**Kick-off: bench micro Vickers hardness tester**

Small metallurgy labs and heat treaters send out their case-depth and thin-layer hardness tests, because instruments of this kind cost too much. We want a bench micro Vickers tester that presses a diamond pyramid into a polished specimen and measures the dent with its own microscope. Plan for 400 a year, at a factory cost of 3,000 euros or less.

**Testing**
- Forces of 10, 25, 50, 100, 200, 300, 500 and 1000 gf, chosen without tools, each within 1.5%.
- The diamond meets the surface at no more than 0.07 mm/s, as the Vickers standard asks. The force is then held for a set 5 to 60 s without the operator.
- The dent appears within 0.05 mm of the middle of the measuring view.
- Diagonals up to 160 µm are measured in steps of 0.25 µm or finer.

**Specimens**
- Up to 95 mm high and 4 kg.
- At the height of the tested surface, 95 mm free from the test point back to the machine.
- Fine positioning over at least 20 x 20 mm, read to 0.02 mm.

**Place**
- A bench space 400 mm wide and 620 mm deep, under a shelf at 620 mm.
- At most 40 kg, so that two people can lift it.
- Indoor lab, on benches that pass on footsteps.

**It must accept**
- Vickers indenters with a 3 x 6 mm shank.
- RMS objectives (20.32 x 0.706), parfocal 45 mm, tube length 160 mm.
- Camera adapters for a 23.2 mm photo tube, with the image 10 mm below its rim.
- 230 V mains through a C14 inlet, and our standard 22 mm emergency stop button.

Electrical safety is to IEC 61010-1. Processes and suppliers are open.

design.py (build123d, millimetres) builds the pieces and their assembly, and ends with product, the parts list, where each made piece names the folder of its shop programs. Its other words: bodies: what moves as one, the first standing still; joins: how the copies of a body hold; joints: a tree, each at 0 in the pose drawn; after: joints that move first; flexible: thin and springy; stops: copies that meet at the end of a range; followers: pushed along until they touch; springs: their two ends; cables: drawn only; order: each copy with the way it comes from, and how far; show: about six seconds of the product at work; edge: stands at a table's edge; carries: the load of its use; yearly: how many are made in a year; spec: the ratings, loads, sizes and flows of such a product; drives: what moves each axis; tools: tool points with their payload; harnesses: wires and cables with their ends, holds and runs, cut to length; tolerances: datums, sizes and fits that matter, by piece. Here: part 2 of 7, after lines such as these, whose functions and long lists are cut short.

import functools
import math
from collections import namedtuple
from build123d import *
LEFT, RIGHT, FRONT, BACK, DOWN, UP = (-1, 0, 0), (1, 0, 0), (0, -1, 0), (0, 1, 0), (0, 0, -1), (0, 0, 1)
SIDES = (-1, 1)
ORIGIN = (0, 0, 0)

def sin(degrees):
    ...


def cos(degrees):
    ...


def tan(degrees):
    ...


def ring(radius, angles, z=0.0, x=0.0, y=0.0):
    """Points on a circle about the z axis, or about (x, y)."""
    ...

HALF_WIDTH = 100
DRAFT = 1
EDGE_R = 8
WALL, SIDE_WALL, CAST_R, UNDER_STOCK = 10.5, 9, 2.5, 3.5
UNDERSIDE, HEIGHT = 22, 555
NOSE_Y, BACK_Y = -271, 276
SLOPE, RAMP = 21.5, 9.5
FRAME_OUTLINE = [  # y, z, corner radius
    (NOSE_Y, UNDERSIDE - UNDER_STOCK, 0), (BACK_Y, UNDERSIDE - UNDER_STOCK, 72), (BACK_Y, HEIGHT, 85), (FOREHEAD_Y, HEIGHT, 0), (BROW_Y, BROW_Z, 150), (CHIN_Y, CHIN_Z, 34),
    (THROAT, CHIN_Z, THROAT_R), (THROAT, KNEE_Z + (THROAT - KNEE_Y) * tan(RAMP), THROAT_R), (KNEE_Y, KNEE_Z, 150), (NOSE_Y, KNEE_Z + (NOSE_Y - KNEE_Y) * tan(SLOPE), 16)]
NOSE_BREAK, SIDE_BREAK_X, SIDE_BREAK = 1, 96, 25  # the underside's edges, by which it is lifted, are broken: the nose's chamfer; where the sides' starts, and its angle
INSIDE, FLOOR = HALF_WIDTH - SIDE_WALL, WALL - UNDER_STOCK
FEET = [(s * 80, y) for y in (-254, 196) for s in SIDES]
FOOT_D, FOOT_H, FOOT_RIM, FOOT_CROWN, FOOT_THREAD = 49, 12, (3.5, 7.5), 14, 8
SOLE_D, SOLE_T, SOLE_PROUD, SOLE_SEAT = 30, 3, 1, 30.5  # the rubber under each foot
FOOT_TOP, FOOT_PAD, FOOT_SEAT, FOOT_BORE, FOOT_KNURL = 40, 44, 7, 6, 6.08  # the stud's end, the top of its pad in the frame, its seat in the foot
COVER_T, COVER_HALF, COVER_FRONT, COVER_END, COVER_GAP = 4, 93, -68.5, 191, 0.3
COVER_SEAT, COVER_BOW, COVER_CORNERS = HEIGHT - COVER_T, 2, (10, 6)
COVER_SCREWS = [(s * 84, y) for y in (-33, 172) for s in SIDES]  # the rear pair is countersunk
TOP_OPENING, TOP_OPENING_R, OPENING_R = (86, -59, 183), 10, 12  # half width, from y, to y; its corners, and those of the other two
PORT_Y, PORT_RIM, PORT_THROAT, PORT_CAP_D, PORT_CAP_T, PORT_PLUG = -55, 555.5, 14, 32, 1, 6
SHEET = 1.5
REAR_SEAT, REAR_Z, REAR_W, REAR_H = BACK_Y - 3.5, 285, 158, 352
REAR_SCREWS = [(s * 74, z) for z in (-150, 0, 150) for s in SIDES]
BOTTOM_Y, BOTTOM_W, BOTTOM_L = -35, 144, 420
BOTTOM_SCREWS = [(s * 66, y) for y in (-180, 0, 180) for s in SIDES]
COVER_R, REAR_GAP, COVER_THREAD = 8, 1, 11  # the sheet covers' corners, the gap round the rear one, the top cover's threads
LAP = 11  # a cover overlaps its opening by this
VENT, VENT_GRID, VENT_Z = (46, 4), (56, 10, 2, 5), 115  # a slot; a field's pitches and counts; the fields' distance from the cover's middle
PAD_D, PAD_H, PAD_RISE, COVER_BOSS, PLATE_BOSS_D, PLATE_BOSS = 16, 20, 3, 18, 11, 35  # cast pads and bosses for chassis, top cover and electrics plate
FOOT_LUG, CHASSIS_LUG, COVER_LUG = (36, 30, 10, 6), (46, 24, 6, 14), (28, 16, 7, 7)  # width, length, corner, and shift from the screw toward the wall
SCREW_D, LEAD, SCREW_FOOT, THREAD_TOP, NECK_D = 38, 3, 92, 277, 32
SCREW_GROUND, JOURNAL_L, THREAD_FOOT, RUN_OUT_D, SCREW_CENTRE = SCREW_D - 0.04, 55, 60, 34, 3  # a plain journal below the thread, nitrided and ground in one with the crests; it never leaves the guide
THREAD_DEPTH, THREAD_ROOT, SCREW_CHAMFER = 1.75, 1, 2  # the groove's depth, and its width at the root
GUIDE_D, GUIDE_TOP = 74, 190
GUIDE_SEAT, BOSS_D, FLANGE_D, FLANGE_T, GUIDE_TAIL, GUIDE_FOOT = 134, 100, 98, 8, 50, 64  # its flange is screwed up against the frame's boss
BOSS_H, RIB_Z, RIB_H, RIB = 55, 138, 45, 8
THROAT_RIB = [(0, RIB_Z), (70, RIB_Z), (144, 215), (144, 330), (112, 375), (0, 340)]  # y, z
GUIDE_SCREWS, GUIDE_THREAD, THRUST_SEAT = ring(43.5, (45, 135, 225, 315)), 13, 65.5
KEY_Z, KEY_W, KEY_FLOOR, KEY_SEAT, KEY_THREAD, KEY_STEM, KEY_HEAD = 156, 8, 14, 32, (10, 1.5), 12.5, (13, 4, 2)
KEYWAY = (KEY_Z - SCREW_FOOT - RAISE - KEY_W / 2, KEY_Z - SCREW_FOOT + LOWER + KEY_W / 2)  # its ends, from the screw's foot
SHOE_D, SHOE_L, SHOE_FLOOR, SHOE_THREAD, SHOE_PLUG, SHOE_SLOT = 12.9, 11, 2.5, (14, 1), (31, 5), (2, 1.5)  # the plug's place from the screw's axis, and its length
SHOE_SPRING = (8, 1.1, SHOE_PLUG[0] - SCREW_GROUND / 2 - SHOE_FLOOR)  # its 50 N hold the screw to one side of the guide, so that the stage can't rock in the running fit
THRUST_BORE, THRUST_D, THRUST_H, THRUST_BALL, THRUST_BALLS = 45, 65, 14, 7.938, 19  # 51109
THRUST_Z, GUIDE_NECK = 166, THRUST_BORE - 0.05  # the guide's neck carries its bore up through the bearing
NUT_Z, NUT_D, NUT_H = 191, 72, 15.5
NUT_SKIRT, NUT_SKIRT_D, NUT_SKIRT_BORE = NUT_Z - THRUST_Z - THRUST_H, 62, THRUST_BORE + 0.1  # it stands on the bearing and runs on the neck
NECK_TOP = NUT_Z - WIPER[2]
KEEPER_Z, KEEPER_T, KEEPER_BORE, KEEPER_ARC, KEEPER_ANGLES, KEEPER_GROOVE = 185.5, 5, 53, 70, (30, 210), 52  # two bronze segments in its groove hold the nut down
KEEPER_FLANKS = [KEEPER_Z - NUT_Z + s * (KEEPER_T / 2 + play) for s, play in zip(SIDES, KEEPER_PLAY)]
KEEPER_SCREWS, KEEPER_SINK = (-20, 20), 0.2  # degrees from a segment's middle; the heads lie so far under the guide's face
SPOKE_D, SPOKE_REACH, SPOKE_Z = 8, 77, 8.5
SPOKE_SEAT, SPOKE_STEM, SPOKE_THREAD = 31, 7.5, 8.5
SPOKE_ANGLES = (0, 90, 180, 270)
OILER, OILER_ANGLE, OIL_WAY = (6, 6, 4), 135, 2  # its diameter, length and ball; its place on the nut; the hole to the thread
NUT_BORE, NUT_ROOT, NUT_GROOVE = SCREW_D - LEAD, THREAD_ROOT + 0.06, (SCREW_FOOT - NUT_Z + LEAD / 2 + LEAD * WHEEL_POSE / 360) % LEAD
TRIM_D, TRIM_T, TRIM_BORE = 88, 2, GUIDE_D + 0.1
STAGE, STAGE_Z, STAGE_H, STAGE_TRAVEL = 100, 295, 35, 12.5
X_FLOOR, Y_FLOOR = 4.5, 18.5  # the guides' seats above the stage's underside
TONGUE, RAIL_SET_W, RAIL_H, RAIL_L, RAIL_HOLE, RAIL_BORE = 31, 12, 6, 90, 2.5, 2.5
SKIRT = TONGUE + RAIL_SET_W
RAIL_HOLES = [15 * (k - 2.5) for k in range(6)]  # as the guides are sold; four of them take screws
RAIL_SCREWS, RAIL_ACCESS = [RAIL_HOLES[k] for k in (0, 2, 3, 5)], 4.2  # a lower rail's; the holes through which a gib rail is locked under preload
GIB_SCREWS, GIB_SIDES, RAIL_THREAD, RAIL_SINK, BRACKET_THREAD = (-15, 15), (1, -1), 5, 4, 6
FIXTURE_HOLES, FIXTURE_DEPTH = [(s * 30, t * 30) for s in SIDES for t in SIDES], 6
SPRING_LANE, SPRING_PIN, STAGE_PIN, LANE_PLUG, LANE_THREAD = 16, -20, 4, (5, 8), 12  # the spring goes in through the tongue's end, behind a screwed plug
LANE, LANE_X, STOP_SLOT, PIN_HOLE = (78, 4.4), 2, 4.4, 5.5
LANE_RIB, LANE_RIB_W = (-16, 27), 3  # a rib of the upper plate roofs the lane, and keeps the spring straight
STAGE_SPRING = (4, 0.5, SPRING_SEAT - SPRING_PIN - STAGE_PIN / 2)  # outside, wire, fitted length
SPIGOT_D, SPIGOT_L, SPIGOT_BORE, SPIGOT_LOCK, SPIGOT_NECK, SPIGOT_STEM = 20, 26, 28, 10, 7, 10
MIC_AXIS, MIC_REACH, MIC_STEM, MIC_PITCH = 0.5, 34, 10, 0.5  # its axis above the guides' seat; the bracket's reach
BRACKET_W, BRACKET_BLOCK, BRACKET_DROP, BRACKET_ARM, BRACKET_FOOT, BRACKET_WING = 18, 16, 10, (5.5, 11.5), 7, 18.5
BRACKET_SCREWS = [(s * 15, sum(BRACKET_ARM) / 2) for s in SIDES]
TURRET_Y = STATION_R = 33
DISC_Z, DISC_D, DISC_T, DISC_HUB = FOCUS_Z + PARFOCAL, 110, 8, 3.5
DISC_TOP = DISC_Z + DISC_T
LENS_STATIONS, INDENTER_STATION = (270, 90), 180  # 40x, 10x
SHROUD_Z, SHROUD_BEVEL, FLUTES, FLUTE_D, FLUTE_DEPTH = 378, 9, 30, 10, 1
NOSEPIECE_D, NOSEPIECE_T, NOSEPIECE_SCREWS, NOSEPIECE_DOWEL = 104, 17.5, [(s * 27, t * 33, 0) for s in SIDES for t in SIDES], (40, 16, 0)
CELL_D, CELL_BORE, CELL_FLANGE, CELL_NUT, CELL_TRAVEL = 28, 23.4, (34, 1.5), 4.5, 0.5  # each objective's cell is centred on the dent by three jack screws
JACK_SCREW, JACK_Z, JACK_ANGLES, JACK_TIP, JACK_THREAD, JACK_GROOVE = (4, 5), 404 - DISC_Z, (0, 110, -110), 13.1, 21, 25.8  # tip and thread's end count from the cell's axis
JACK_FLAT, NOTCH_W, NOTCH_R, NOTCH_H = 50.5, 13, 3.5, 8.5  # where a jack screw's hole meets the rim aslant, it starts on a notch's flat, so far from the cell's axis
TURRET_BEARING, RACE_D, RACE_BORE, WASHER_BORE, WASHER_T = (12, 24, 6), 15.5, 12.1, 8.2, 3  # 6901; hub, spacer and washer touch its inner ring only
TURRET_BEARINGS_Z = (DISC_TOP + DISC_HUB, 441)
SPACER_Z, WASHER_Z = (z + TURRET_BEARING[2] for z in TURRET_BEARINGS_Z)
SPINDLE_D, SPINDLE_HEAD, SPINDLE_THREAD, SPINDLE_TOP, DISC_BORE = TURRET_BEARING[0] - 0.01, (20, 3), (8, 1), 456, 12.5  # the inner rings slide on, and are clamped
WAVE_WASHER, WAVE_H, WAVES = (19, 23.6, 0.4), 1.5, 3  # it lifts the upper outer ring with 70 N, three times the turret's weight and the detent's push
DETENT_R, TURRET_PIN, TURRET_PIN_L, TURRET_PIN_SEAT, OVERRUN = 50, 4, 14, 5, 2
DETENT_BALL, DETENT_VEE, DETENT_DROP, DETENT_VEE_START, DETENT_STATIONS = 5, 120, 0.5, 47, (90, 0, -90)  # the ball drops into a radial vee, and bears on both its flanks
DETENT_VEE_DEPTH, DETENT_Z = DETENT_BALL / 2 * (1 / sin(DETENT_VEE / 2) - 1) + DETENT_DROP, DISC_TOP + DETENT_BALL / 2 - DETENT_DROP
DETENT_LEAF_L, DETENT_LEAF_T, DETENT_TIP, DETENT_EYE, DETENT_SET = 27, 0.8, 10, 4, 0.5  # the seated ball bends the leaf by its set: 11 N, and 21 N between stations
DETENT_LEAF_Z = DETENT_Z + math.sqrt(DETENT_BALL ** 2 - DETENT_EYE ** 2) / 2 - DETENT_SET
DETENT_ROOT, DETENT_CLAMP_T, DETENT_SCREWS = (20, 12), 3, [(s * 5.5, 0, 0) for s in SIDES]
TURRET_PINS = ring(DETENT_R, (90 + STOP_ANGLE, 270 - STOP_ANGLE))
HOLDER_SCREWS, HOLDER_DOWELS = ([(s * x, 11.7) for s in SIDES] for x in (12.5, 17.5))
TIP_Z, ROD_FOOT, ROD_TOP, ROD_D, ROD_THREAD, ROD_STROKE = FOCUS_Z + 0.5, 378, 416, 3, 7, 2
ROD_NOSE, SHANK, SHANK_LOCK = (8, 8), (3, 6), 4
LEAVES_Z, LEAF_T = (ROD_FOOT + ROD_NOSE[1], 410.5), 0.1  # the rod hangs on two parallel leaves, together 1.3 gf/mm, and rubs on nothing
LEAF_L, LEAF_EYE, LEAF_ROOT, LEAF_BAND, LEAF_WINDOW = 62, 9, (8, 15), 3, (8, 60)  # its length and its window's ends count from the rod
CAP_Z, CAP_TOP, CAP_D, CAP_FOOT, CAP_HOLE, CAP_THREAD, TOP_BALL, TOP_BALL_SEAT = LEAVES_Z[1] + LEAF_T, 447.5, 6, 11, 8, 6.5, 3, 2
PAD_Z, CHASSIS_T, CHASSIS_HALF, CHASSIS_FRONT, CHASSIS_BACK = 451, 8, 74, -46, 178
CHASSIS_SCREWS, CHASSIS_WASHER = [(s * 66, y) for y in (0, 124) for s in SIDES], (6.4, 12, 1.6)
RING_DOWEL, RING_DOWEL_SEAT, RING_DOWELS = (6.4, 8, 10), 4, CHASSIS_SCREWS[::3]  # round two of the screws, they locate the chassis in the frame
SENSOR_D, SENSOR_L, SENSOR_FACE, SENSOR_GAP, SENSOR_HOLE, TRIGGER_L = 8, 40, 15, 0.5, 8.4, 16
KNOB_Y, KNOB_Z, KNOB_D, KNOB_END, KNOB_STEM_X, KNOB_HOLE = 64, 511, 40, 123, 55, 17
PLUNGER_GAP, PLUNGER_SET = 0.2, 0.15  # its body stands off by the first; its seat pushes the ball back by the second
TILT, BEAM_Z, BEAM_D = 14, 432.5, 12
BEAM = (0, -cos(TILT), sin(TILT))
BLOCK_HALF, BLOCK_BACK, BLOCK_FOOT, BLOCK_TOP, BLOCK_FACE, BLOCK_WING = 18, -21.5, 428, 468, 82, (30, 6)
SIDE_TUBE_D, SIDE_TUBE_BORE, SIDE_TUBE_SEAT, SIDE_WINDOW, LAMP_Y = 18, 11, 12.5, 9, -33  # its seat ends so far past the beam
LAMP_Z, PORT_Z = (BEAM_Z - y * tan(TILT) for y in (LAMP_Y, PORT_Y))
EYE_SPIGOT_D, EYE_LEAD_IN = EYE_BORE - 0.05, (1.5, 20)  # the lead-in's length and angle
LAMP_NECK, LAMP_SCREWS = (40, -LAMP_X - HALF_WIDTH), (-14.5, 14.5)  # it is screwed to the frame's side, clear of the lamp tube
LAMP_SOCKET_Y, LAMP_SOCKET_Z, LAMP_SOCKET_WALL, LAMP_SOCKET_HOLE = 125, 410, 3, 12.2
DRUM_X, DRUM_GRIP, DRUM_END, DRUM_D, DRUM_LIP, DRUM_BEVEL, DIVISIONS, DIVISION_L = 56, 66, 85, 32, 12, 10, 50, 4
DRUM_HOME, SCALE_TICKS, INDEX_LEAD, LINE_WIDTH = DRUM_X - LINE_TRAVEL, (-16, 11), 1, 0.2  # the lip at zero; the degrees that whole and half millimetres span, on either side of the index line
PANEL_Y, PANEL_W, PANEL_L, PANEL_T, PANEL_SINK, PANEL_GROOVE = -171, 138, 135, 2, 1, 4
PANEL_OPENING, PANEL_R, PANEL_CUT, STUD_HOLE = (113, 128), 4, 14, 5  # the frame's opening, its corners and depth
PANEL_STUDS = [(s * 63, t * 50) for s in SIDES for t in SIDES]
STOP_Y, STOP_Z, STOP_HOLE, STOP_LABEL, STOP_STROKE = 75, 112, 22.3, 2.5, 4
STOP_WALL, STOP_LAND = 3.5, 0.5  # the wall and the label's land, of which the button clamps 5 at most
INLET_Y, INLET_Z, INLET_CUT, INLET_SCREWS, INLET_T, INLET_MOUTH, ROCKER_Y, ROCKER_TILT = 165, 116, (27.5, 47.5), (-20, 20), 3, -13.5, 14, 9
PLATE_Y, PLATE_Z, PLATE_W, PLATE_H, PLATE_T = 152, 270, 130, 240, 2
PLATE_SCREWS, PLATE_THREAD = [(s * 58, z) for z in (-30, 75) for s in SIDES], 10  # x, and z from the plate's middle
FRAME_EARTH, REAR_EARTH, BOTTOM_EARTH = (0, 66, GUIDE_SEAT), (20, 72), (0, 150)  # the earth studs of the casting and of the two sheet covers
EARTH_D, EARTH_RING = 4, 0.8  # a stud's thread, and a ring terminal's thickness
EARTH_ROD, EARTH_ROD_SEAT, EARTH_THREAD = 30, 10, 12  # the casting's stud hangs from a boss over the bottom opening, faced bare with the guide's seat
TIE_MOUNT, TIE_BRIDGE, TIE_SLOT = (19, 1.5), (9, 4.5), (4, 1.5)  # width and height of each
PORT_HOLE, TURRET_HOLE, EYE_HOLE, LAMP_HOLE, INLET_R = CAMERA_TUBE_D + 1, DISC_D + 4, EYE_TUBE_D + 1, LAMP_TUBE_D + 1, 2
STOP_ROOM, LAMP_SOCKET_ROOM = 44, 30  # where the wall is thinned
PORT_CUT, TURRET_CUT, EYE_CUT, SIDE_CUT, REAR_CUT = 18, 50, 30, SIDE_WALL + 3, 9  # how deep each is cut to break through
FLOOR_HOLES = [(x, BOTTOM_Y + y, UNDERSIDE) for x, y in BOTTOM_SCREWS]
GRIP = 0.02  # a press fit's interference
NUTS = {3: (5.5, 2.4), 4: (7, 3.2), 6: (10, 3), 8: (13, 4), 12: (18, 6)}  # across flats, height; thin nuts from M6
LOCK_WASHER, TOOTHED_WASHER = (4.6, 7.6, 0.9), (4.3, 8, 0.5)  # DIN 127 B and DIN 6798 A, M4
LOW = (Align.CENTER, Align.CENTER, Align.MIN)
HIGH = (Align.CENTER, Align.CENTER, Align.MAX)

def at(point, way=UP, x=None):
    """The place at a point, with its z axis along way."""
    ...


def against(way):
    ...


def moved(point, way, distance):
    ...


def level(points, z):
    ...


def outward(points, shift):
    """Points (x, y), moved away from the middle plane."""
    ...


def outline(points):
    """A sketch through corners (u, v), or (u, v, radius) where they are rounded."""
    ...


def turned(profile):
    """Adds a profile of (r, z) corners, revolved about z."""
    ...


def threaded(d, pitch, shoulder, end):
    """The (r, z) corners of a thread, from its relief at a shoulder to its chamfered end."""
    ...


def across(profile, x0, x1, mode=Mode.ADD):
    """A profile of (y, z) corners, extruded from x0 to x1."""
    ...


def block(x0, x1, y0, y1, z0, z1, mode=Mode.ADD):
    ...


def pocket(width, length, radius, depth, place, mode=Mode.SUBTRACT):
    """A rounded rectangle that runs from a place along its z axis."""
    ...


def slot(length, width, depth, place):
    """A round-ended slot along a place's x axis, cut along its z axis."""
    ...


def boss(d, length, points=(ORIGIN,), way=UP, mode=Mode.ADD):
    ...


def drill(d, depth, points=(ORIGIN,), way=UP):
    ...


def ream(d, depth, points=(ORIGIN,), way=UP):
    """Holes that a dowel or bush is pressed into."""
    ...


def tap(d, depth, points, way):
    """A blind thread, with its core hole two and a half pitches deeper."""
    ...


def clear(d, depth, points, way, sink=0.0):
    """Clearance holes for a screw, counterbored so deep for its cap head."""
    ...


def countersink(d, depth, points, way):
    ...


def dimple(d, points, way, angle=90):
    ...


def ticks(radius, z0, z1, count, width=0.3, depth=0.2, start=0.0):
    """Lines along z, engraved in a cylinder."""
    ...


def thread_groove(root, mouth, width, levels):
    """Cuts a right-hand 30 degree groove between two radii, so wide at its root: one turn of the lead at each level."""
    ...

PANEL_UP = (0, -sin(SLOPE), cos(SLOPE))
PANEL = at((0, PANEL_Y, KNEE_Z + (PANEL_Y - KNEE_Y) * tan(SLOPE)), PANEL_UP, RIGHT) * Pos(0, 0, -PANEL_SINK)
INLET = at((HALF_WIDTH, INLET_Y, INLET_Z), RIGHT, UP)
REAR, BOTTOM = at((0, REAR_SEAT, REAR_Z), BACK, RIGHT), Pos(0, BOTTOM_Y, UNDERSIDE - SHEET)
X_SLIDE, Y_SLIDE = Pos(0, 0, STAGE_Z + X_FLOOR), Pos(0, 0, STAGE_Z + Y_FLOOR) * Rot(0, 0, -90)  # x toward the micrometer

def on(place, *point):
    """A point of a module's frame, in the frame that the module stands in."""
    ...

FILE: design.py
@functools.cache
def hex_nut(d):
    """ISO 4032 and ISO 4035."""
    flats, height = NUTS[d]
    with BuildPart() as part:
        turned([(d / 2, 0), (flats / 2, 0), (0.6 * flats, 0.07 * flats), (0.6 * flats, height - 0.07 * flats), (flats / 2, height), (d / 2, height)])
        with BuildSketch():
            RegularPolygon(flats / 2, 6, major_radius=False)
        extrude(amount=height, mode=Mode.INTERSECT)
    return part.part


@functools.cache
def sleeve(bore, d, length):
    """A plain spacer, bush, washer, bearing ring or disc."""
    with BuildPart() as part:
        boss(d, length)
        if bore:
            drill(bore, length)
    return part.part


def inner_ring(bore, d, width):
    return sleeve(bore, bore + 0.32 * (d - bore), width)


def outer_ring(bore, d, width):
    """With the balls and shields."""
    return sleeve(bore + 0.32 * (d - bore) + 0.1, d, width)


def coil(d, wire, length):
    """A compression spring at its fitted length."""
    return sleeve(d - 2 * wire, d, length)


@functools.cache
def weld_stud(d, length):
    """ISO 13918 PT."""
    with BuildPart() as part:
        turned([(0, 0), (d / 2 + 0.75, 0), (d / 2 + 0.75, 0.75), (d / 2 + 0.5, 1), (d / 2, 1), (d / 2, length - 0.3), (d / 2 - 0.3, length), (0, length)])
    return part.part


def stud_spacer(length):
    """A spacer whose bore passes a weld stud's flange."""
    return sleeve(4.6, 7, length)


def make_lock_washer():
    """Pressed flat."""
    with BuildPart() as part:
        add(sleeve(*LOCK_WASHER))
        block(0, 4, -0.15, 0.15, 0, 1, Mode.SUBTRACT)
    return part.part


def make_toothed_washer():
    """Pressed flat."""
    with BuildPart() as part:
        add(sleeve(*TOOTHED_WASHER))
        ticks(TOOTHED_WASHER[1] / 2, 0, 1, 11, 0.3, 1)
    return part.part


def make_wave_washer():
    """At its working height."""
    *diameters, thick = WAVE_WASHER
    rise = (WAVE_H - thick) / 2
    rims = [Edge.make_spline([ring(d / 2, [a], rise + rise * cos(WAVES * a))[0] for a in range(0, 360, 10)], periodic=True) for d in diameters]
    with BuildPart() as part:
        extrude(Face.make_surface_from_curves(*rims), thick, dir=UP)
    return part.part


def make_plunger_body(plunger):
    r, bore, end = plunger.d / 2, plunger.ball / 2 + 0.05, -plunger.length
    with BuildPart() as part:
        turned([(0, end), (r - 0.5, end), (r, end + 0.5), (r, -0.5), (r - 0.5, 0), (bore - 0.1, 0), (bore - 0.1, -0.2), (bore, -0.2), (bore, 0.6 * end), (0, 0.6 * end)])
        block(-r, r, -0.5, 0.5, end, end + 1.2, Mode.SUBTRACT)
    return part.part


def make_plunger_ball(plunger):
    with BuildPart() as part:
        with Locations((0, 0, plunger.stroke - PLUNGER_SET - plunger.ball / 2)):
            Sphere(plunger.ball / 2)
    return part.part


def make_tie_mount():
    """Self-adhesive, with a bridge that takes a cable tie either way."""
    (width, thick), (bridge, height), (gate, gap) = TIE_MOUNT, TIE_BRIDGE, TIE_SLOT
    with BuildPart() as part:
        pocket(width, width, 1.5, thick, Pos(), Mode.ADD)
        pocket(bridge, bridge, 1, height, Pos(), Mode.ADD)
        with Locations(*[Pos(0, 0, thick) * Rot(0, 0, a) for a in (0, 90)]):
            Box(gate, width, gap, align=LOW, mode=Mode.SUBTRACT)
    return part.part


def make_inductive_sensor():
    """Its face on z = 0, its lead at the far end."""
    with BuildPart() as part:
        boss(SENSOR_D, SENSOR_L - 3)
        boss(SENSOR_D - 1.5, SENSOR_L)
    return part.part


# ---- Frame, covers and feet

UNDERSIDE_BREAKS = [plane for s in SIDES for plane in (
    Plane((0, NOSE_Y + NOSE_BREAK, UNDERSIDE), z_dir=(s * sin(DRAFT), -cos(DRAFT), -1)), Plane((s * SIDE_BREAK_X, 0, UNDERSIDE), z_dir=(s * sin(SIDE_BREAK), 0, -cos(SIDE_BREAK))))]


@functools.cache
def frame_body():
    """The casting's outside."""
    with BuildPart() as part:
        with BuildSketch(Plane.YZ):
            add(outline(FRAME_OUTLINE))
        extrude(amount=HALF_WIDTH, taper=DRAFT)
        rim = part.faces().sort_by(Axis.X)[-1].edges()
        fillet(rim.sort_by(Axis.Z)[1:], EDGE_R)
        mirror(about=Plane.YZ)
    return part.part


@functools.cache
def frame_room():
    """What the core leaves hollow, with its three openings"""
    half, start, end = TOP_OPENING
    with BuildPart() as part:
        with BuildSketch(Plane.YZ) as side:
            add(outline(FRAME_OUTLINE))
            offset(amount=-WALL, kind=Kind.INTERSECTION)
            fillet([side.vertices().sort_by_distance((y, z, 0))[0] for y, z, radius in FRAME_OUTLINE if not radius], 2 * CAST_R)
        extrude(amount=INSIDE, both=True)
        fillet(part.faces().filter_by(Plane.YZ).edges(), 3)
        # The guide's boss and its two ribs
        drill(BOSS_D, BOSS_H, [(0, 0, GUIDE_SEAT)])
        fillet(part.edges(Select.NEW), 4)
        block(-HALF_WIDTH, HALF_WIDTH, -RIB / 2, RIB / 2, RIB_Z, RIB_Z + RIB_H, Mode.SUBTRACT)
        fillet(part.edges(Select.NEW), CAST_R)
        across(THROAT_RIB, -RIB / 2, RIB / 2, Mode.SUBTRACT)
        fillet(part.edges(Select.NEW), CAST_R)
        # The earth stud's boss
        drill(PAD_D, BOSS_H, [FRAME_EARTH])
        fillet(part.edges(Select.NEW), CAST_R)
        # Pads for the feet, the chassis and the top cover; bosses for the electrics plate
        for (*sizes, shift), points, foot, top in ((FOOT_LUG, FEET, UNDERSIDE, FOOT_PAD), (CHASSIS_LUG, CHASSIS_SCREWS, PAD_Z - PAD_H, PAD_Z - PAD_RISE),
                                                   (COVER_LUG, COVER_SCREWS, COVER_SEAT - COVER_BOSS, COVER_SEAT)):
            for x, y in outward(points, shift):
                pocket(*sizes, top - foot, Pos(x, y, foot))
                fillet(part.edges(Select.NEW), CAST_R)
        drill(PLATE_BOSS_D, PLATE_BOSS, [(x, PLATE_Y, PLATE_Z + z) for x, z in PLATE_SCREWS], FRONT)
        fillet(part.edges(Select.NEW), CAST_R)
        drill(PAD_D, PAD_RISE + 1, level(CHASSIS_SCREWS, PAD_Z), DOWN)
        fillet(part.edges(Select.NEW), 2)
        # Openings
        with BuildSketch(Plane.XY.offset(COVER_SEAT - 15)):
            with Locations((0, (start + end) / 2)):
                RectangleRounded(2 * half, end - start, TOP_OPENING_R)
            with Locations(*outward(COVER_SCREWS, COVER_LUG[3])):
                RectangleRounded(*COVER_LUG[:3], mode=Mode.SUBTRACT)
        extrude(amount=25)
        pocket(REAR_W - 2 * LAP, REAR_H - 2 * LAP, OPENING_R, 25, at((0, BACK_Y - 15, REAR_Z), BACK, RIGHT), Mode.ADD)
        pocket(BOTTOM_W - 2 * LAP, BOTTOM_L - 2 * LAP, OPENING_R, 20, Pos(0, BOTTOM_Y, UNDERSIDE - 10), Mode.ADD)
        # The wall is thinned behind the stop button and the lamp socket.
        for d, wall, y, z, s in ((STOP_ROOM, STOP_WALL, STOP_Y, STOP_Z, 1), (LAMP_SOCKET_ROOM, LAMP_SOCKET_WALL, LAMP_SOCKET_Y, LAMP_SOCKET_Z, -1)):
            boss(d, SIDE_WALL + 5, [(s * (HALF_WIDTH - wall), y, z)], (-s, 0, 0))
            fillet(part.edges(Select.LAST).sort_by(Axis.X, reverse=s > 0)[0], CAST_R)
    return part.part


def cover_corners(gap):
    half, front, end, (fore, aft) = COVER_HALF + gap, COVER_FRONT - gap, COVER_END + gap, (r + gap for r in COVER_CORNERS)
    return [(-half, front + COVER_BOW, fore), (0, front, 0), (half, front + COVER_BOW, fore), (half, end, aft), (-half, end, aft)]


def make_frame():
    with BuildPart() as part:
        add(frame_body())
        add(frame_room(), mode=Mode.SUBTRACT)
        # Underside, with the feet and the bottom cover; the earth stud above it
        block(-HALF_WIDTH - 5, HALF_WIDTH + 5, NOSE_Y - 5, BACK_Y, 0, UNDERSIDE, Mode.SUBTRACT)
        for plane in UNDERSIDE_BREAKS:
            split(bisect_by=plane, keep=Keep.BOTTOM)
        drill(FOOT_THREAD, FOOT_PAD - UNDERSIDE, level(FEET, UNDERSIDE))
        drill(4, FLOOR + 1, FLOOR_HOLES)
        tap(EARTH_D, EARTH_THREAD, [FRAME_EARTH], UP)
        # Top cover's seat and the chassis pads
        extrude(Pos(0, 0, COVER_SEAT) * outline(cover_corners(COVER_GAP)), 2 * COVER_T, dir=UP, mode=Mode.SUBTRACT)
        tap(5, COVER_THREAD, level(COVER_SCREWS, COVER_SEAT), DOWN)
        drill(PORT_HOLE, PORT_CUT, [(0, PORT_Y, COVER_SEAT)], DOWN)
        drill(6, PAD_H, level(CHASSIS_SCREWS, PAD_Z), DOWN)
        ream(RING_DOWEL[1], RING_DOWEL_SEAT, level(RING_DOWELS, PAD_Z), DOWN)
        # Rear cover's seat and the electrics plate's bosses
        pocket(REAR_W + 2 * REAR_GAP, REAR_H + 2 * REAR_GAP, COVER_R + REAR_GAP, 5, REAR)
        drill(4, REAR_CUT, [(x, REAR_SEAT, REAR_Z + z) for x, z in REAR_SCREWS], FRONT)
        tap(4, PLATE_THREAD, [(x, PLATE_Y, PLATE_Z + z) for x, z in PLATE_SCREWS], FRONT)
        # The guide's seat and the turret's opening
        drill(GUIDE_D, GUIDE_TOP - GUIDE_SEAT, [(0, 0, GUIDE_SEAT)])
        tap(5, GUIDE_THREAD, level(GUIDE_SCREWS, GUIDE_SEAT), UP)
        drill(TURRET_HOLE, TURRET_CUT, [(0, TURRET_Y, DISC_TOP)], DOWN)
        # Panel's recess and opening
        pocket(PANEL_W + 2 * PANEL_GROOVE, PANEL_L + 2 * PANEL_GROOVE, PANEL_R, 6, PANEL * Pos(0, 0, -PANEL_T))
        pocket(*PANEL_OPENING, PANEL_R, -PANEL_CUT, PANEL)
        drill(STUD_HOLE, PANEL_CUT, [on(PANEL, x, y, 0) for x, y in PANEL_STUDS], against(PANEL_UP))
        # Eyepiece tube, force knob, stop button, inlet, lamp and lamp socket
        drill(EYE_HOLE, EYE_CUT, [moved((0, 0, BEAM_Z), BEAM, BLOCK_FACE)], BEAM)
        drill(KNOB_HOLE, SIDE_CUT, [(HALF_WIDTH, KNOB_Y, KNOB_Z)], LEFT)
        drill(STOP_HOLE, SIDE_CUT, [(HALF_WIDTH, STOP_Y, STOP_Z)], LEFT)
        pocket(*INLET_CUT, INLET_R, -SIDE_CUT, INLET)
        drill(3, SIDE_CUT, [on(INLET, x, 0, 0) for x in INLET_SCREWS], LEFT)
        drill(LAMP_HOLE, SIDE_CUT, [(-HALF_WIDTH, LAMP_Y, LAMP_Z)], RIGHT)
        drill(4, SIDE_CUT, [(-HALF_WIDTH, LAMP_Y + y, LAMP_Z) for y in LAMP_SCREWS], RIGHT)
        drill(LAMP_SOCKET_HOLE, SIDE_CUT, [(-HALF_WIDTH, LAMP_SOCKET_Y, LAMP_SOCKET_Z)], RIGHT)
    return part.part


def make_top_cover():
    with BuildPart() as part:
        extrude(outline(cover_corners(0)), COVER_T, dir=UP)
        chamfer(part.faces().sort_by(Axis.Z)[-1].edges(), 0.4)
        clear(5, COVER_T, level(COVER_SCREWS[:2], 0), UP)
        countersink(5, COVER_T, level(COVER_SCREWS[2:], COVER_T), DOWN)
        drill(PORT_HOLE, COVER_T, [(0, PORT_Y, 0)])
        block(-PORT_THROAT / 2, PORT_THROAT / 2, COVER_FRONT, PORT_Y, 0, COVER_T, Mode.SUBTRACT)  # under the port's cap
    return part.part


def make_port_cap():
    """Its plug lies in the camera tube's mouth; z = 0 on the tube's rim."""
    r, plug = PORT_CAP_D / 2, EYE_SPIGOT_D / 2
    with BuildPart() as part:
        turned([(0, PORT_CAP_T), (r - 0.3, PORT_CAP_T), (r, PORT_CAP_T - 0.3), (r, 0), (plug, 0), (plug, 0.5 - PORT_PLUG), (plug - 0.5, -PORT_PLUG), (0, -PORT_PLUG)])
    return part.part


def make_rear_cover():
    """With vents below the supply and above the board, and its earth stud's hole"""
    with BuildPart() as part:
        with BuildSketch():
            RectangleRounded(REAR_W, REAR_H, COVER_R)
            with Locations(*[(0, s * VENT_Z) for s in SIDES]), GridLocations(*VENT_GRID):
                SlotOverall(*VENT, mode=Mode.SUBTRACT)
        extrude(amount=SHEET)
        clear(4, SHEET, level(REAR_SCREWS, 0), UP)
        drill(EARTH_D, SHEET, level([REAR_EARTH], 0))
    return part.part


def make_bottom_cover():
    with BuildPart() as part:
        pocket(BOTTOM_W, BOTTOM_L, COVER_R, SHEET, Pos(), Mode.ADD)
        clear(4, SHEET, level(BOTTOM_SCREWS, 0), UP)
        drill(EARTH_D, SHEET, level([BOTTOM_EARTH], 0))
    return part.part


def make_foot_pad():
    r, seat, bore, (low, high) = FOOT_D / 2, SOLE_SEAT / 2, FOOT_BORE / 2, FOOT_RIM
    with BuildPart() as part:
        turned([(0, SOLE_T), (seat, SOLE_T), (seat, SOLE_PROUD), (r - low, SOLE_PROUD), (r, low, 1.5), (r, high, 3), (FOOT_CROWN / 2, FOOT_H),
                (bore, FOOT_H), (bore, FOOT_H - FOOT_SEAT), (0, FOOT_H - FOOT_SEAT)])
    return part.part


def make_sole():
    """Self-adhesive rubber that keeps the bench's vibration from the diamond"""
    with BuildPart() as part:
        Cone(0.42 * SOLE_D, SOLE_D / 2, SOLE_T, align=HIGH)
    return part.part


def make_foot_stud():
    """Its knurl is pressed into its pad, which turns it for levelling; a thin nut locks it against the frame"""
    length, r, seat, end = FOOT_TOP - FOOT_H, FOOT_THREAD / 2, FOOT_KNURL / 2, 1 - FOOT_SEAT
    with BuildPart() as part:
        turned([(0, end), (seat - 0.4, end), (seat, end + 0.7), (seat, 0), (r, 0), (r, length - 0.9), (r - 0.9, length), (0, length)])
        ticks(seat, end, -1, 24, 0.3, 0.15)  # knurl
    return part.part


# ---- Elevating unit

OILER_OUT, OILER_MOUTH = ring(1, [OILER_ANGLE])[0], ring(NUT_D / 2, [OILER_ANGLE], SPOKE_Z)[0]
OILER_DEPTH = OILER[1] + 1
KEEPER_HOLES = [(ring(GUIDE_D / 2, [a + b], KEEPER_Z - GUIDE_SEAT)[0], ring(-1, [a + b])[0]) for a in KEEPER_ANGLES for b in KEEPER_SCREWS]
KEEPER_MOUTH = 2 * (1.12 * 3 + KEEPER_SINK)
SHOE_MOUTH, SHOE_POCKET, SHOE_NUT = (GUIDE_D / 2, 0, KEY_Z - GUIDE_SEAT), SHOE_SPRING[0] + 0.2, GUIDE_D / 2 - SHOE_PLUG[0] + 2


def make_guide():
    top, mouth, foot, floor = (z - GUIDE_SEAT for z in (GUIDE_TOP, NECK_TOP, GUIDE_FOOT, THRUST_Z))
    bore, tail, flange, r, seat, neck = SCREW_D / 2, GUIDE_TAIL / 2, FLANGE_D / 2, GUIDE_D / 2 - 0.05, THRUST_SEAT / 2, GUIDE_NECK / 2
    with BuildPart() as part:
        turned([(bore, foot), (tail - 1, foot), (tail, foot + 1), (tail, -FLANGE_T), (flange, -FLANGE_T), (flange, 0), (r, 0), (r, top - 0.8), (r - 0.8, top),
                (seat, top), (seat, floor), (neck, floor), (neck, mouth), (bore + 0.5, mouth), (bore, mouth - 0.5)])
        clear(5, FLANGE_T, GUIDE_SCREWS, DOWN)
        for d, depth in ((KEY_HEAD[0] + 1, r - KEY_SEAT), (KEY_THREAD[0], r)):
            drill(d, depth, [(0, r, KEY_Z - GUIDE_SEAT)], FRONT)
        for d, depth in ((SHOE_THREAD[0], SHOE_NUT), (SHOE_THREAD[0] - SHOE_THREAD[1], r)):
            drill(d, depth, [SHOE_MOUTH], LEFT)
        for point, inward in KEEPER_HOLES:
            clear(3, r - seat + 1, [point], inward)
            dimple(KEEPER_MOUTH, [point], inward)
    return part.part


def make_guide_shoe():
    """It spans four crests of the screw; z = 0 on its face"""
    r, bore = SHOE_D / 2, SHOE_POCKET / 2
    with BuildPart() as part:
        turned([(0, 0), (r - 0.5, 0), (r, 0.5), (r, SHOE_L), (bore, SHOE_L), (bore, SHOE_FLOOR), (0, SHOE_FLOOR)])
    return part.part


def make_shoe_plug():
    """Screwed in just under the guide's face, it seats the shoe's spring"""
    (d, pitch), length, (width, depth) = SHOE_THREAD, SHOE_PLUG[1], SHOE_SLOT
    with BuildPart() as part:
        turned([(0, 0), (d / 2 - 0.7 * pitch, 0), (d / 2, 0.7 * pitch), (d / 2, length), (0, length)])
        block(-d, d, -width / 2, width / 2, length - depth, length, Mode.SUBTRACT)
    return part.part


def make_nut_keeper():
    """Screwed to the guide's wall. At the lower stop the pair bears a hand's 1.3 kN on its flat faces, at 4 MPa; z = 0 in its middle"""
    with BuildPart() as part:
        with BuildSketch():
            Circle(THRUST_SEAT / 2)
            Circle(KEEPER_BORE / 2, mode=Mode.SUBTRACT)
            Polygon((0, 0), *[p[:2] for p in ring(THRUST_SEAT, [s * KEEPER_ARC / 2 for s in SIDES])], align=None, mode=Mode.INTERSECT)
        extrude(amount=KEEPER_T / 2, both=True)
        for out in ring(1, KEEPER_SCREWS):
            drill(3, THRUST_SEAT, way=out)
    return part.part


def make_key_screw():
    dog, r, (d, height, slot_w) = KEY_SEAT - KEY_FLOOR - 0.5, KEY_W / 2 - 0.02, KEY_HEAD
    with BuildPart() as part:
        turned([(0, -dog), (r - 0.3, -dog), (r, 0.3 - dog), (r, -KEY_STEM), *threaded(*KEY_THREAD, 0, -KEY_STEM)[-2::-1], (d / 2, 0), (d / 2, height - 0.5), (d / 2 - 0.5, height), (0, height)])
        block(-d, d, -slot_w / 2, slot_w / 2, height / 2, height, Mode.SUBTRACT)
    return part.part


def make_elevating_screw():
    length, top, r, neck = THREAD_TOP - SCREW_FOOT, STAGE_Z - SCREW_FOOT, SCREW_GROUND / 2, RUN_OUT_D / 2
    with BuildPart() as part:
        with Locations((0, 0, THREAD_FOOT)):
            Cylinder(r, length - THREAD_FOOT, align=LOW, rotation=(0, 0, 90))
        chamfer(part.edges().filter_by(GeomType.CIRCLE).sort_by(Axis.Z)[-1], SCREW_CHAMFER)
        thread_groove(SCREW_D / 2 - THREAD_DEPTH, r + 0.3, THREAD_ROOT, range(THREAD_FOOT - 2 * LEAD, length + LEAD, LEAD))
        turned([(0, 0), (r - 0.5, 0), (r, 0.5), (r, JOURNAL_L - 0.3), (r - 0.3, JOURNAL_L), (neck, JOURNAL_L), (neck, THREAD_FOOT), (0, THREAD_FOOT)])
        turned([(0, length), (NECK_D / 2, length), (NECK_D / 2, top - 0.5), (NECK_D / 2 - 0.5, top), (0, top)])
        drill(SPIGOT_D, SPIGOT_BORE, [(0, 0, top)], DOWN)
        drill(5, NECK_D / 2, [(0, 0, top - SPIGOT_LOCK)], LEFT)
        dimple(SCREW_CENTRE, [ORIGIN], UP)
        # The keyway's ends limit the travel
        slot(KEYWAY[1] - KEYWAY[0], KEY_W, r, at((0, KEY_FLOOR, sum(KEYWAY) / 2), BACK, UP))
    return part.part


def make_elevating_nut():
    r, bore, skirt, seat, root = NUT_D / 2, NUT_BORE / 2, NUT_SKIRT_D / 2, NUT_SKIRT_BORE / 2, KEEPER_GROOVE / 2
    low, high = KEEPER_FLANKS
    with BuildPart() as part:
        turned([(bore, NUT_H - SCREW_CHAMFER), (bore, SCREW_CHAMFER), (bore + SCREW_CHAMFER, 0), (seat, 0), (seat, 0.5 - NUT_SKIRT), (seat + 0.5, -NUT_SKIRT), (skirt, -NUT_SKIRT),
                (skirt, low), (root, low), (root, high), (skirt, high), (skirt, 0), (r - 0.5, 0), (r, 0.5), (r, NUT_H - 0.8), (r - 0.8, NUT_H), (bore + SCREW_CHAMFER, NUT_H)])
        thread_groove(bore + THREAD_DEPTH, bore - 0.3, NUT_ROOT, [NUT_GROOVE + LEAD * k for k in range(-2, 6)])
        for angle in SPOKE_ANGLES:
            seat, out = ring(SPOKE_SEAT, [angle], SPOKE_Z), ring(1, [angle])[0]
            drill(SPOKE_D, r - SPOKE_SEAT + 1, seat, out)
            tap(6, SPOKE_THREAD, seat, against(out))
        ream(OILER[0], OILER_DEPTH, [OILER_MOUTH], against(OILER_OUT))
        with Locations(at(moved(OILER_MOUTH, OILER_OUT, -OILER_DEPTH), against(OILER_OUT))):
            Cone(OILER[0] / 2 - 0.1, 0, 0.29 * OILER[0], align=LOW, mode=Mode.SUBTRACT)  # the drill's point
        drill(OIL_WAY, r - bore + 1, [OILER_MOUTH], against(OILER_OUT))
    return part.part

def make_oiler():
    """A sprung ball closes it. Its oil runs down the thread into wiper and guide; z = 0 on its mouth"""
    d, length, ball = OILER
    with BuildPart() as part:
        turned([(0.35 * ball, 0), (d / 2, 0, 0.4), (d / 2, 0.5 - length), (d / 2 - 0.3, -length), (ball / 2, -length), (ball / 2, -0.5 * ball), (0.35 * ball, -0.3 * ball)])
        with Locations((0, 0, -ball / 2)):
            Sphere(ball / 2 - 0.05)
    return part.part


def make_spoke():
    """Its shank sits in a reamed seat of the nut, which keeps the bending off its thread."""
    length, r = SPOKE_REACH - SPOKE_SEAT, SPOKE_D / 2
    with BuildPart() as part:
        turned([(0, length), (r, length, 1.2), (r, 0.6), (r - 0.6, 0), *threaded(6, 1, 0, -SPOKE_STEM), (0, -SPOKE_STEM)])
    return part.part


def make_trim_ring():
    """It lies on the ramp, so its hole round the upright guide is slanted."""
    with BuildPart() as part:
        turned([(0, 0), (TRIM_D / 2, 0), (TRIM_D / 2, TRIM_T, 1.5), (0, TRIM_T)])
        with Locations(Rot(-RAMP, 0, 0)):
            Cylinder(TRIM_BORE / 2, TRIM_D, mode=Mode.SUBTRACT)
    return part.part


def make_thrust_washer(bore, d):
    with BuildPart() as part:
        turned([(bore / 2, 0, 0.6), (d / 2, 0, 0.6), (d / 2, (THRUST_H - 0.55 * THRUST_BALL) / 2), (bore / 2, (THRUST_H - 0.55 * THRUST_BALL) / 2)])
        with Locations((0, 0, THRUST_H / 2 + 0.02 * THRUST_BALL - 0.02)):
            Torus((THRUST_BORE + THRUST_D) / 4, 0.52 * THRUST_BALL, mode=Mode.SUBTRACT)
    return part.part


def make_thrust_balls():
    r = (THRUST_BORE + THRUST_D) / 4
    with BuildPart() as part:
        Cylinder(r + 0.58 * THRUST_BALL, 0.35 * THRUST_BALL)
        Cylinder(r - 0.58 * THRUST_BALL, THRUST_H, mode=Mode.SUBTRACT)
        with PolarLocations(r, THRUST_BALLS):
            Sphere(THRUST_BALL / 2)
    return part.part


# ---- Stage. A slide's frame has z = 0 on its guides' seat and x toward its micrometer.

LOWER_RAIL_SCREWS = [(x, s * (TONGUE + RAIL_HOLE)) for s in SIDES for x in RAIL_SCREWS]
UPPER_RAIL_SCREWS = [(x, s * (SKIRT - RAIL_HOLE)) for s in SIDES for x in RAIL_HOLES[1:5]]
X_ACCESS, Y_ACCESS = ([on(slide, x, y, 0) for x, y in UPPER_RAIL_SCREWS if side * y > 0] for slide, side in zip((X_SLIDE, Y_SLIDE), GIB_SIDES))
LANE_MOUTH = (STAGE / 2, SPRING_LANE, STAGE_SPRING[0] / 2)
SLIDE_PINS = [(SPRING_PIN, SPRING_LANE), (0, -SPRING_LANE)]  # the spring's and the stop's, in the upper plate


def slide_tongue(slide):
    """The lower half of a slide: the tongue with the spring's lane and the stop slot."""
    with Locations(slide):
        Box(STAGE, 2 * TONGUE, RAIL_H - 0.5, align=LOW)
    slot(*LANE, RAIL_H, slide * Pos(LANE_X, SPRING_LANE, 0))
    slot(2 * STAGE_TRAVEL + STAGE_PIN, STOP_SLOT, RAIL_H, slide * Pos(0, -SPRING_LANE, 0))
    drill(LANE_PLUG[0], LANE_THREAD, [on(slide, *LANE_MOUTH)], on(Rot(0, 0, slide.orientation.Z), *LEFT))


def slide_side_holes(slide):
    """Mouths and ways of the holes for the bracket, and for the gib screws, which face the back and the left."""
    side, turn = GIB_SIDES[slide.orientation.Z != 0], Rot(0, 0, slide.orientation.Z)
    return ([on(slide, STAGE / 2, y, MIC_AXIS + z) for y, z in BRACKET_SCREWS], on(turn, *LEFT),
            [on(slide, x, side * STAGE / 2, RAIL_H / 2) for x in GIB_SCREWS], on(turn, 0, -side, 0))


def slide_skirts(slide):
    """The upper half of a slide: the skirts, the lane's rib, and the holes for rails, pins, gib screws and bracket."""
    with Locations(*[slide * Pos(0, s * (STAGE / 2 + SKIRT) / 2, 0.5) for s in SIDES]):
        Box(STAGE, STAGE / 2 - SKIRT, RAIL_H - 0.5, align=LOW)
    with Locations(slide):
        block(*LANE_RIB, SPRING_LANE - LANE_RIB_W / 2, SPRING_LANE + LANE_RIB_W / 2, LANE[1], RAIL_H)
    tap(2, RAIL_THREAD, [on(slide, x, y, RAIL_H) for x, y in UPPER_RAIL_SCREWS], UP)
    ream(STAGE_PIN, PIN_HOLE, [on(slide, x, y, RAIL_H) for x, y in SLIDE_PINS])
    brackets, inward, gibs, sideways = slide_side_holes(slide)
    tap(3, BRACKET_THREAD, brackets, inward)
    drill(3, STAGE / 2 - SKIRT, gibs, sideways)


def make_stage_base():
    with BuildPart() as part:
        Box(STAGE, STAGE, X_FLOOR, align=LOW)
        slide_tongue(Pos(0, 0, X_FLOOR))
        countersink(3, X_FLOOR, level(LOWER_RAIL_SCREWS, 0), UP)
        drill(10, X_FLOOR + RAIL_H)
        drill(RAIL_ACCESS, X_FLOOR + RAIL_H, level(X_ACCESS + Y_ACCESS, 0))
    return part.part


def make_stage_saddle():
    upper = Pos(0, 0, Y_FLOOR) * Rot(0, 0, -90)
    with BuildPart() as part:
        block(-STAGE / 2, STAGE / 2, -STAGE / 2, STAGE / 2, X_FLOOR + RAIL_H, Y_FLOOR)
        slide_skirts(Pos(0, 0, X_FLOOR))
        slide_tongue(upper)
        clear(3, Y_FLOOR - X_FLOOR - RAIL_H, [(y, x, X_FLOOR + RAIL_H) for x, y in LOWER_RAIL_SCREWS], UP, RAIL_SINK)
        drill(RAIL_ACCESS, Y_FLOOR, level(Y_ACCESS, 0))
    return part.part


def make_stage_table():
    with BuildPart() as part:
        block(-STAGE / 2, STAGE / 2, -STAGE / 2, STAGE / 2, Y_FLOOR + RAIL_H, STAGE_H)
        chamfer(part.faces().sort_by(Axis.Z)[-1].edges(), 0.4)
        slide_skirts(Pos(0, 0, Y_FLOOR) * Rot(0, 0, -90))
        tap(4, FIXTURE_DEPTH, level(FIXTURE_HOLES, STAGE_H), DOWN)
    return part.part


def make_stage_spigot():
    r, (low, high) = SPIGOT_D / 2 - 0.01, (s * SPIGOT_NECK / 2 - SPIGOT_LOCK for s in SIDES)
    with BuildPart() as part:
        turned([(0, -SPIGOT_L), (r - 1, -SPIGOT_L), (r, 1 - SPIGOT_L), (r, low), (r - 0.5, low + 0.5), (r - 0.5, high - 0.5), (r, high), (r, 0), *threaded(10, 1.5, 0, SPIGOT_STEM), (0, SPIGOT_STEM)])
    return part.part


def make_lower_rail():
    """The fixed rail of a crossed-roller guide, with its rollers; y = 0 is the middle of the set."""
    back, mid = -RAIL_SET_W / 2, RAIL_H / 2
    with BuildPart() as part:
        block(-RAIL_L / 2, RAIL_L / 2, back, -0.25, 0, RAIL_H - 0.3)
        across([(-0.25, mid - 1.62), (1.37, mid), (-0.25, mid + 1.62)], -30, 30)
        for s in SIDES:
            boss(3.8, 4, [(s * RAIL_L / 2, -2.4, mid)], (s, 0, 0))  # end screws
        drill(3, RAIL_H, [(x, back + RAIL_HOLE, 0) for x in RAIL_HOLES])
    return part.part


def make_upper_rail():
    back, mid = RAIL_SET_W / 2, RAIL_H / 2
    with BuildPart() as part:
        across([(0.25, 0.3), (back, 0.3), (back, RAIL_H), (0.25, RAIL_H), (0.25, mid + 1.15), (1.4, mid), (0.25, mid - 1.15)], -RAIL_L / 2, RAIL_L / 2)
        for s in SIDES:
            boss(3.8, 4, [(s * RAIL_L / 2, 2.4, mid)], (s, 0, 0))
        clear(2, RAIL_H, [(x, back - RAIL_HOLE, 0) for x in RAIL_HOLES], UP, RAIL_BORE)
    return part.part


def make_micrometer_bracket():
    """x = 0 on the plate's edge, on the micrometer's axis."""
    low, high = BRACKET_ARM
    half, start = BRACKET_W / 2, MIC_REACH - BRACKET_BLOCK
    with BuildPart() as part:
        with BuildSketch(Plane.XY.offset(low)):
            add(outline([(0, -BRACKET_WING), (BRACKET_FOOT, -BRACKET_WING), (BRACKET_FOOT, -half, 3), (MIC_REACH, -half), (MIC_REACH, half), (BRACKET_FOOT, half, 3), (BRACKET_FOOT, BRACKET_WING), (0, BRACKET_WING)]))
        extrude(amount=high - low)
        block(start, MIC_REACH, -half, half, -BRACKET_DROP, low)
        drill(MIC_STEM, BRACKET_BLOCK, [(start, 0, 0)], RIGHT)
        drill(4, BRACKET_DROP, [(MIC_REACH - BRACKET_BLOCK / 2, 0, 0)], DOWN)
        clear(3, BRACKET_FOOT, [(0, y, z) for y, z in BRACKET_SCREWS], RIGHT)
    return part.part


def make_micrometer_sleeve():
    """z = 0 on the bracket's outer face."""
    with BuildPart() as part:
        turned([(3.28, -BRACKET_BLOCK), (MIC_STEM / 2 - 0.005, -BRACKET_BLOCK), (MIC_STEM / 2 - 0.005, 0), (7, 0), (7, 38), (3.25, 38), (3.25, 20), (3.28, 20)])
        with Locations(*[(7, 0, z) for z in range(1, 26)]):
            Box(0.3, 4, LINE_WIDTH, mode=Mode.SUBTRACT)
        ticks(7, 1, 25, 1, LINE_WIDTH, 0.15)
    return part.part


def make_micrometer_thimble():
    with BuildPart() as part:
        turned([(0, -MIC_REACH), (3.25, -MIC_REACH), (3.25, 52), (7.1, 52), (7.1, 13), (7.5, 13), (8.7, 19), (8.7, 36), (9.3, 36.5), (9.3, 52.5), (8.5, 53), (8.5, 62), (7.5, 63), (4.5, 63), (4.5, 68, 1), (0, 68)])
        ticks(9.3, 36, 53, 36, 0.7, 0.4)  # knurl
        with Locations((0, 0, 13)), PolarLocations(7.5, DIVISIONS), Locations(Rot(0, 11, 0)):
            Box(0.3, LINE_WIDTH, DIVISION_L, align=LOW, mode=Mode.SUBTRACT)
    return part.part


# ---- Turret. Its frame has z = 0 on the objectives' shoulders.

LENS_SEATS = ring(STATION_R, LENS_STATIONS)
INDENTER_SEAT = ring(STATION_R, [INDENTER_STATION])[0]
HOLDERS = [Rot(0, 0, a - 270) * Pos(0, -STATION_R, DISC_T) for a in LENS_STATIONS]
MIRROR_FACE = (0, -cos(45 - TILT / 2), -sin(45 - TILT / 2))
DISC_TAPS = {2.5: [on(h, x, y, 0) for h in HOLDERS for x, y in HOLDER_SCREWS], 4: NOSEPIECE_SCREWS}
DISC_DOWELS = [on(h, x, y, 0) for h in HOLDERS for x, y in HOLDER_DOWELS] + [NOSEPIECE_DOWEL]
DETENT_SEAT = Pos(0, DETENT_LEAF_L + DETENT_ROOT[1] / 2, 0)  # the leaf's root, from the ball
JACKS = [(moved(seat, UP, JACK_Z), out) for seat, station in zip(LENS_SEATS, LENS_STATIONS) for out in ring(1, [station + a for a in JACK_ANGLES])]  # on a cell's axis, and outward from it
SLANTED_JACKS = [jack for jack, angle in zip(JACKS, JACK_ANGLES * len(LENS_SEATS)) if angle]
CELL_ROOM, SHROUD_BORE = CELL_D + 2 * CELL_TRAVEL, NOSEPIECE_D + 0.1
LEAF_EDGE = LEAF_L - STATION_R  # where the clamps let go of the leaves
LEAF_SEAT = Pos(LEAF_EDGE + LEAF_ROOT[0] / 2, 0, 0)
LEAF_BLOCK_H, DETENT_BLOCK_H = DISC_Z - NOSEPIECE_T - LEAVES_Z[0] - LEAF_T, PAD_Z - DETENT_LEAF_Z - DETENT_LEAF_T
DIAMOND_HOLE = (-DISC_D / 2, 0, ROD_FOOT + SHANK_LOCK - DISC_Z)
FLUTE_AXES = ring(DISC_D / 2 + FLUTE_D / 2 - FLUTE_DEPTH, [(k + 0.5) * 360 / FLUTES for k in range(FLUTES)])


def jack_mouth(centre, out, d):
    """Where a jack screw's line leaves a circle about the turret's axis."""
    along = centre[0] * out[0] + centre[1] * out[1]
    return moved(centre, out, math.sqrt(along ** 2 + d ** 2 / 4 - STATION_R ** 2) - along)


def jack_notch(centre, out):
    """The sketch, on the nosepiece's underside, of a notch whose flat is square to a jack screw."""
    with BuildSketch() as sketch:
        RectangleRounded(NOTCH_W, NOTCH_W, NOTCH_R)
    return at(level([moved(centre, out, JACK_FLAT + NOTCH_W / 2)], -NOSEPIECE_T)[0], UP, out) * sketch.sketch


def rim_holes(d, angles):
    """Mouths and ways of radial holes, level with the jack screws."""
    return list(zip(ring(d / 2, angles, JACK_Z), ring(-1, angles)))


KEY_ANGLES = [math.degrees(math.atan2(y, x)) for x, y, _ in (jack_mouth(*jack, (DISC_D + SHROUD_BORE) / 2) for jack in JACKS)]


def make_turret_disc():
    """Three stations at 90 degrees, with their detent vees"""
    r, bore, race, top, lip = DISC_D / 2, DISC_BORE / 2, RACE_D / 2, DISC_T + DISC_HUB, DETENT_VEE_DEPTH * tan(DETENT_VEE / 2)
    vee, half = (Plane.YZ.offset(DETENT_VEE_START) * outline([(0, DISC_T - DETENT_VEE_DEPTH), (lip, DISC_T), (y, DISC_T)]) for y in (-lip, 0))
    with BuildPart() as part:
        turned([(bore, 0), (r - 0.5, 0), (r, 0.5), (r, DISC_T - 0.5), (r - 0.5, DISC_T), (race, DISC_T, 0.5), (race, top), (bore, top)])
        drill(CELL_ROOM, CELL_NUT + 0.5, LENS_SEATS)
        drill(BEAM_D, DISC_T, LENS_SEATS)
        drill(CAP_HOLE, DISC_T, [INDENTER_SEAT])
        for d, points in DISC_TAPS.items():
            drill(d, DISC_T, level(points, 0))
        ream(TURRET_PIN, DISC_T, TURRET_PINS + level(DISC_DOWELS, 0))
        for angle in DETENT_STATIONS:
            extrude(Rot(0, 0, angle) * vee, r - DETENT_VEE_START, dir=ring(1, [angle])[0], mode=Mode.SUBTRACT)
            revolve(Rot(0, 0, angle) * half, Axis(ring(DETENT_VEE_START, [angle])[0], UP), 180, mode=Mode.SUBTRACT)
    return part.part


def make_turret_spindle():
    """The disc is pressed on a seat of its own; the nut clamps it and both inner rings against the head, which centres the nosepiece"""
    head, height, r, press = SPINDLE_HEAD[0] / 2 - 0.02, SPINDLE_HEAD[1], SPINDLE_D / 2, (DISC_BORE + GRIP) / 2
    step, shoulder, top = DISC_T + DISC_HUB - 0.5, WASHER_Z - DISC_Z - 0.5, SPINDLE_TOP - DISC_Z
    with BuildPart() as part:
        turned([(0, -height), (head - 0.5, -height), (head, 0.5 - height), (head, 0), (press - 0.3, 0), (press - 0.3, 1.2), (press, 1.2), (press, step), (r, step), (r, shoulder - 0.5), (r - 0.3, shoulder),
                *threaded(*SPINDLE_THREAD, shoulder, top), (0, top)])
    return part.part


def make_bearing_spacer():
    """Between the inner rings; it leaves the wave washer its working height"""
    with BuildPart() as part:
        add(sleeve(RACE_BORE, RACE_D, TURRET_BEARINGS_Z[1] - SPACER_Z))
    return part.part


def make_spindle_washer():
    """It bears on the upper bearing's inner ring"""
    with BuildPart() as part:
        add(sleeve(WASHER_BORE, RACE_D, WASHER_T))
    return part.part
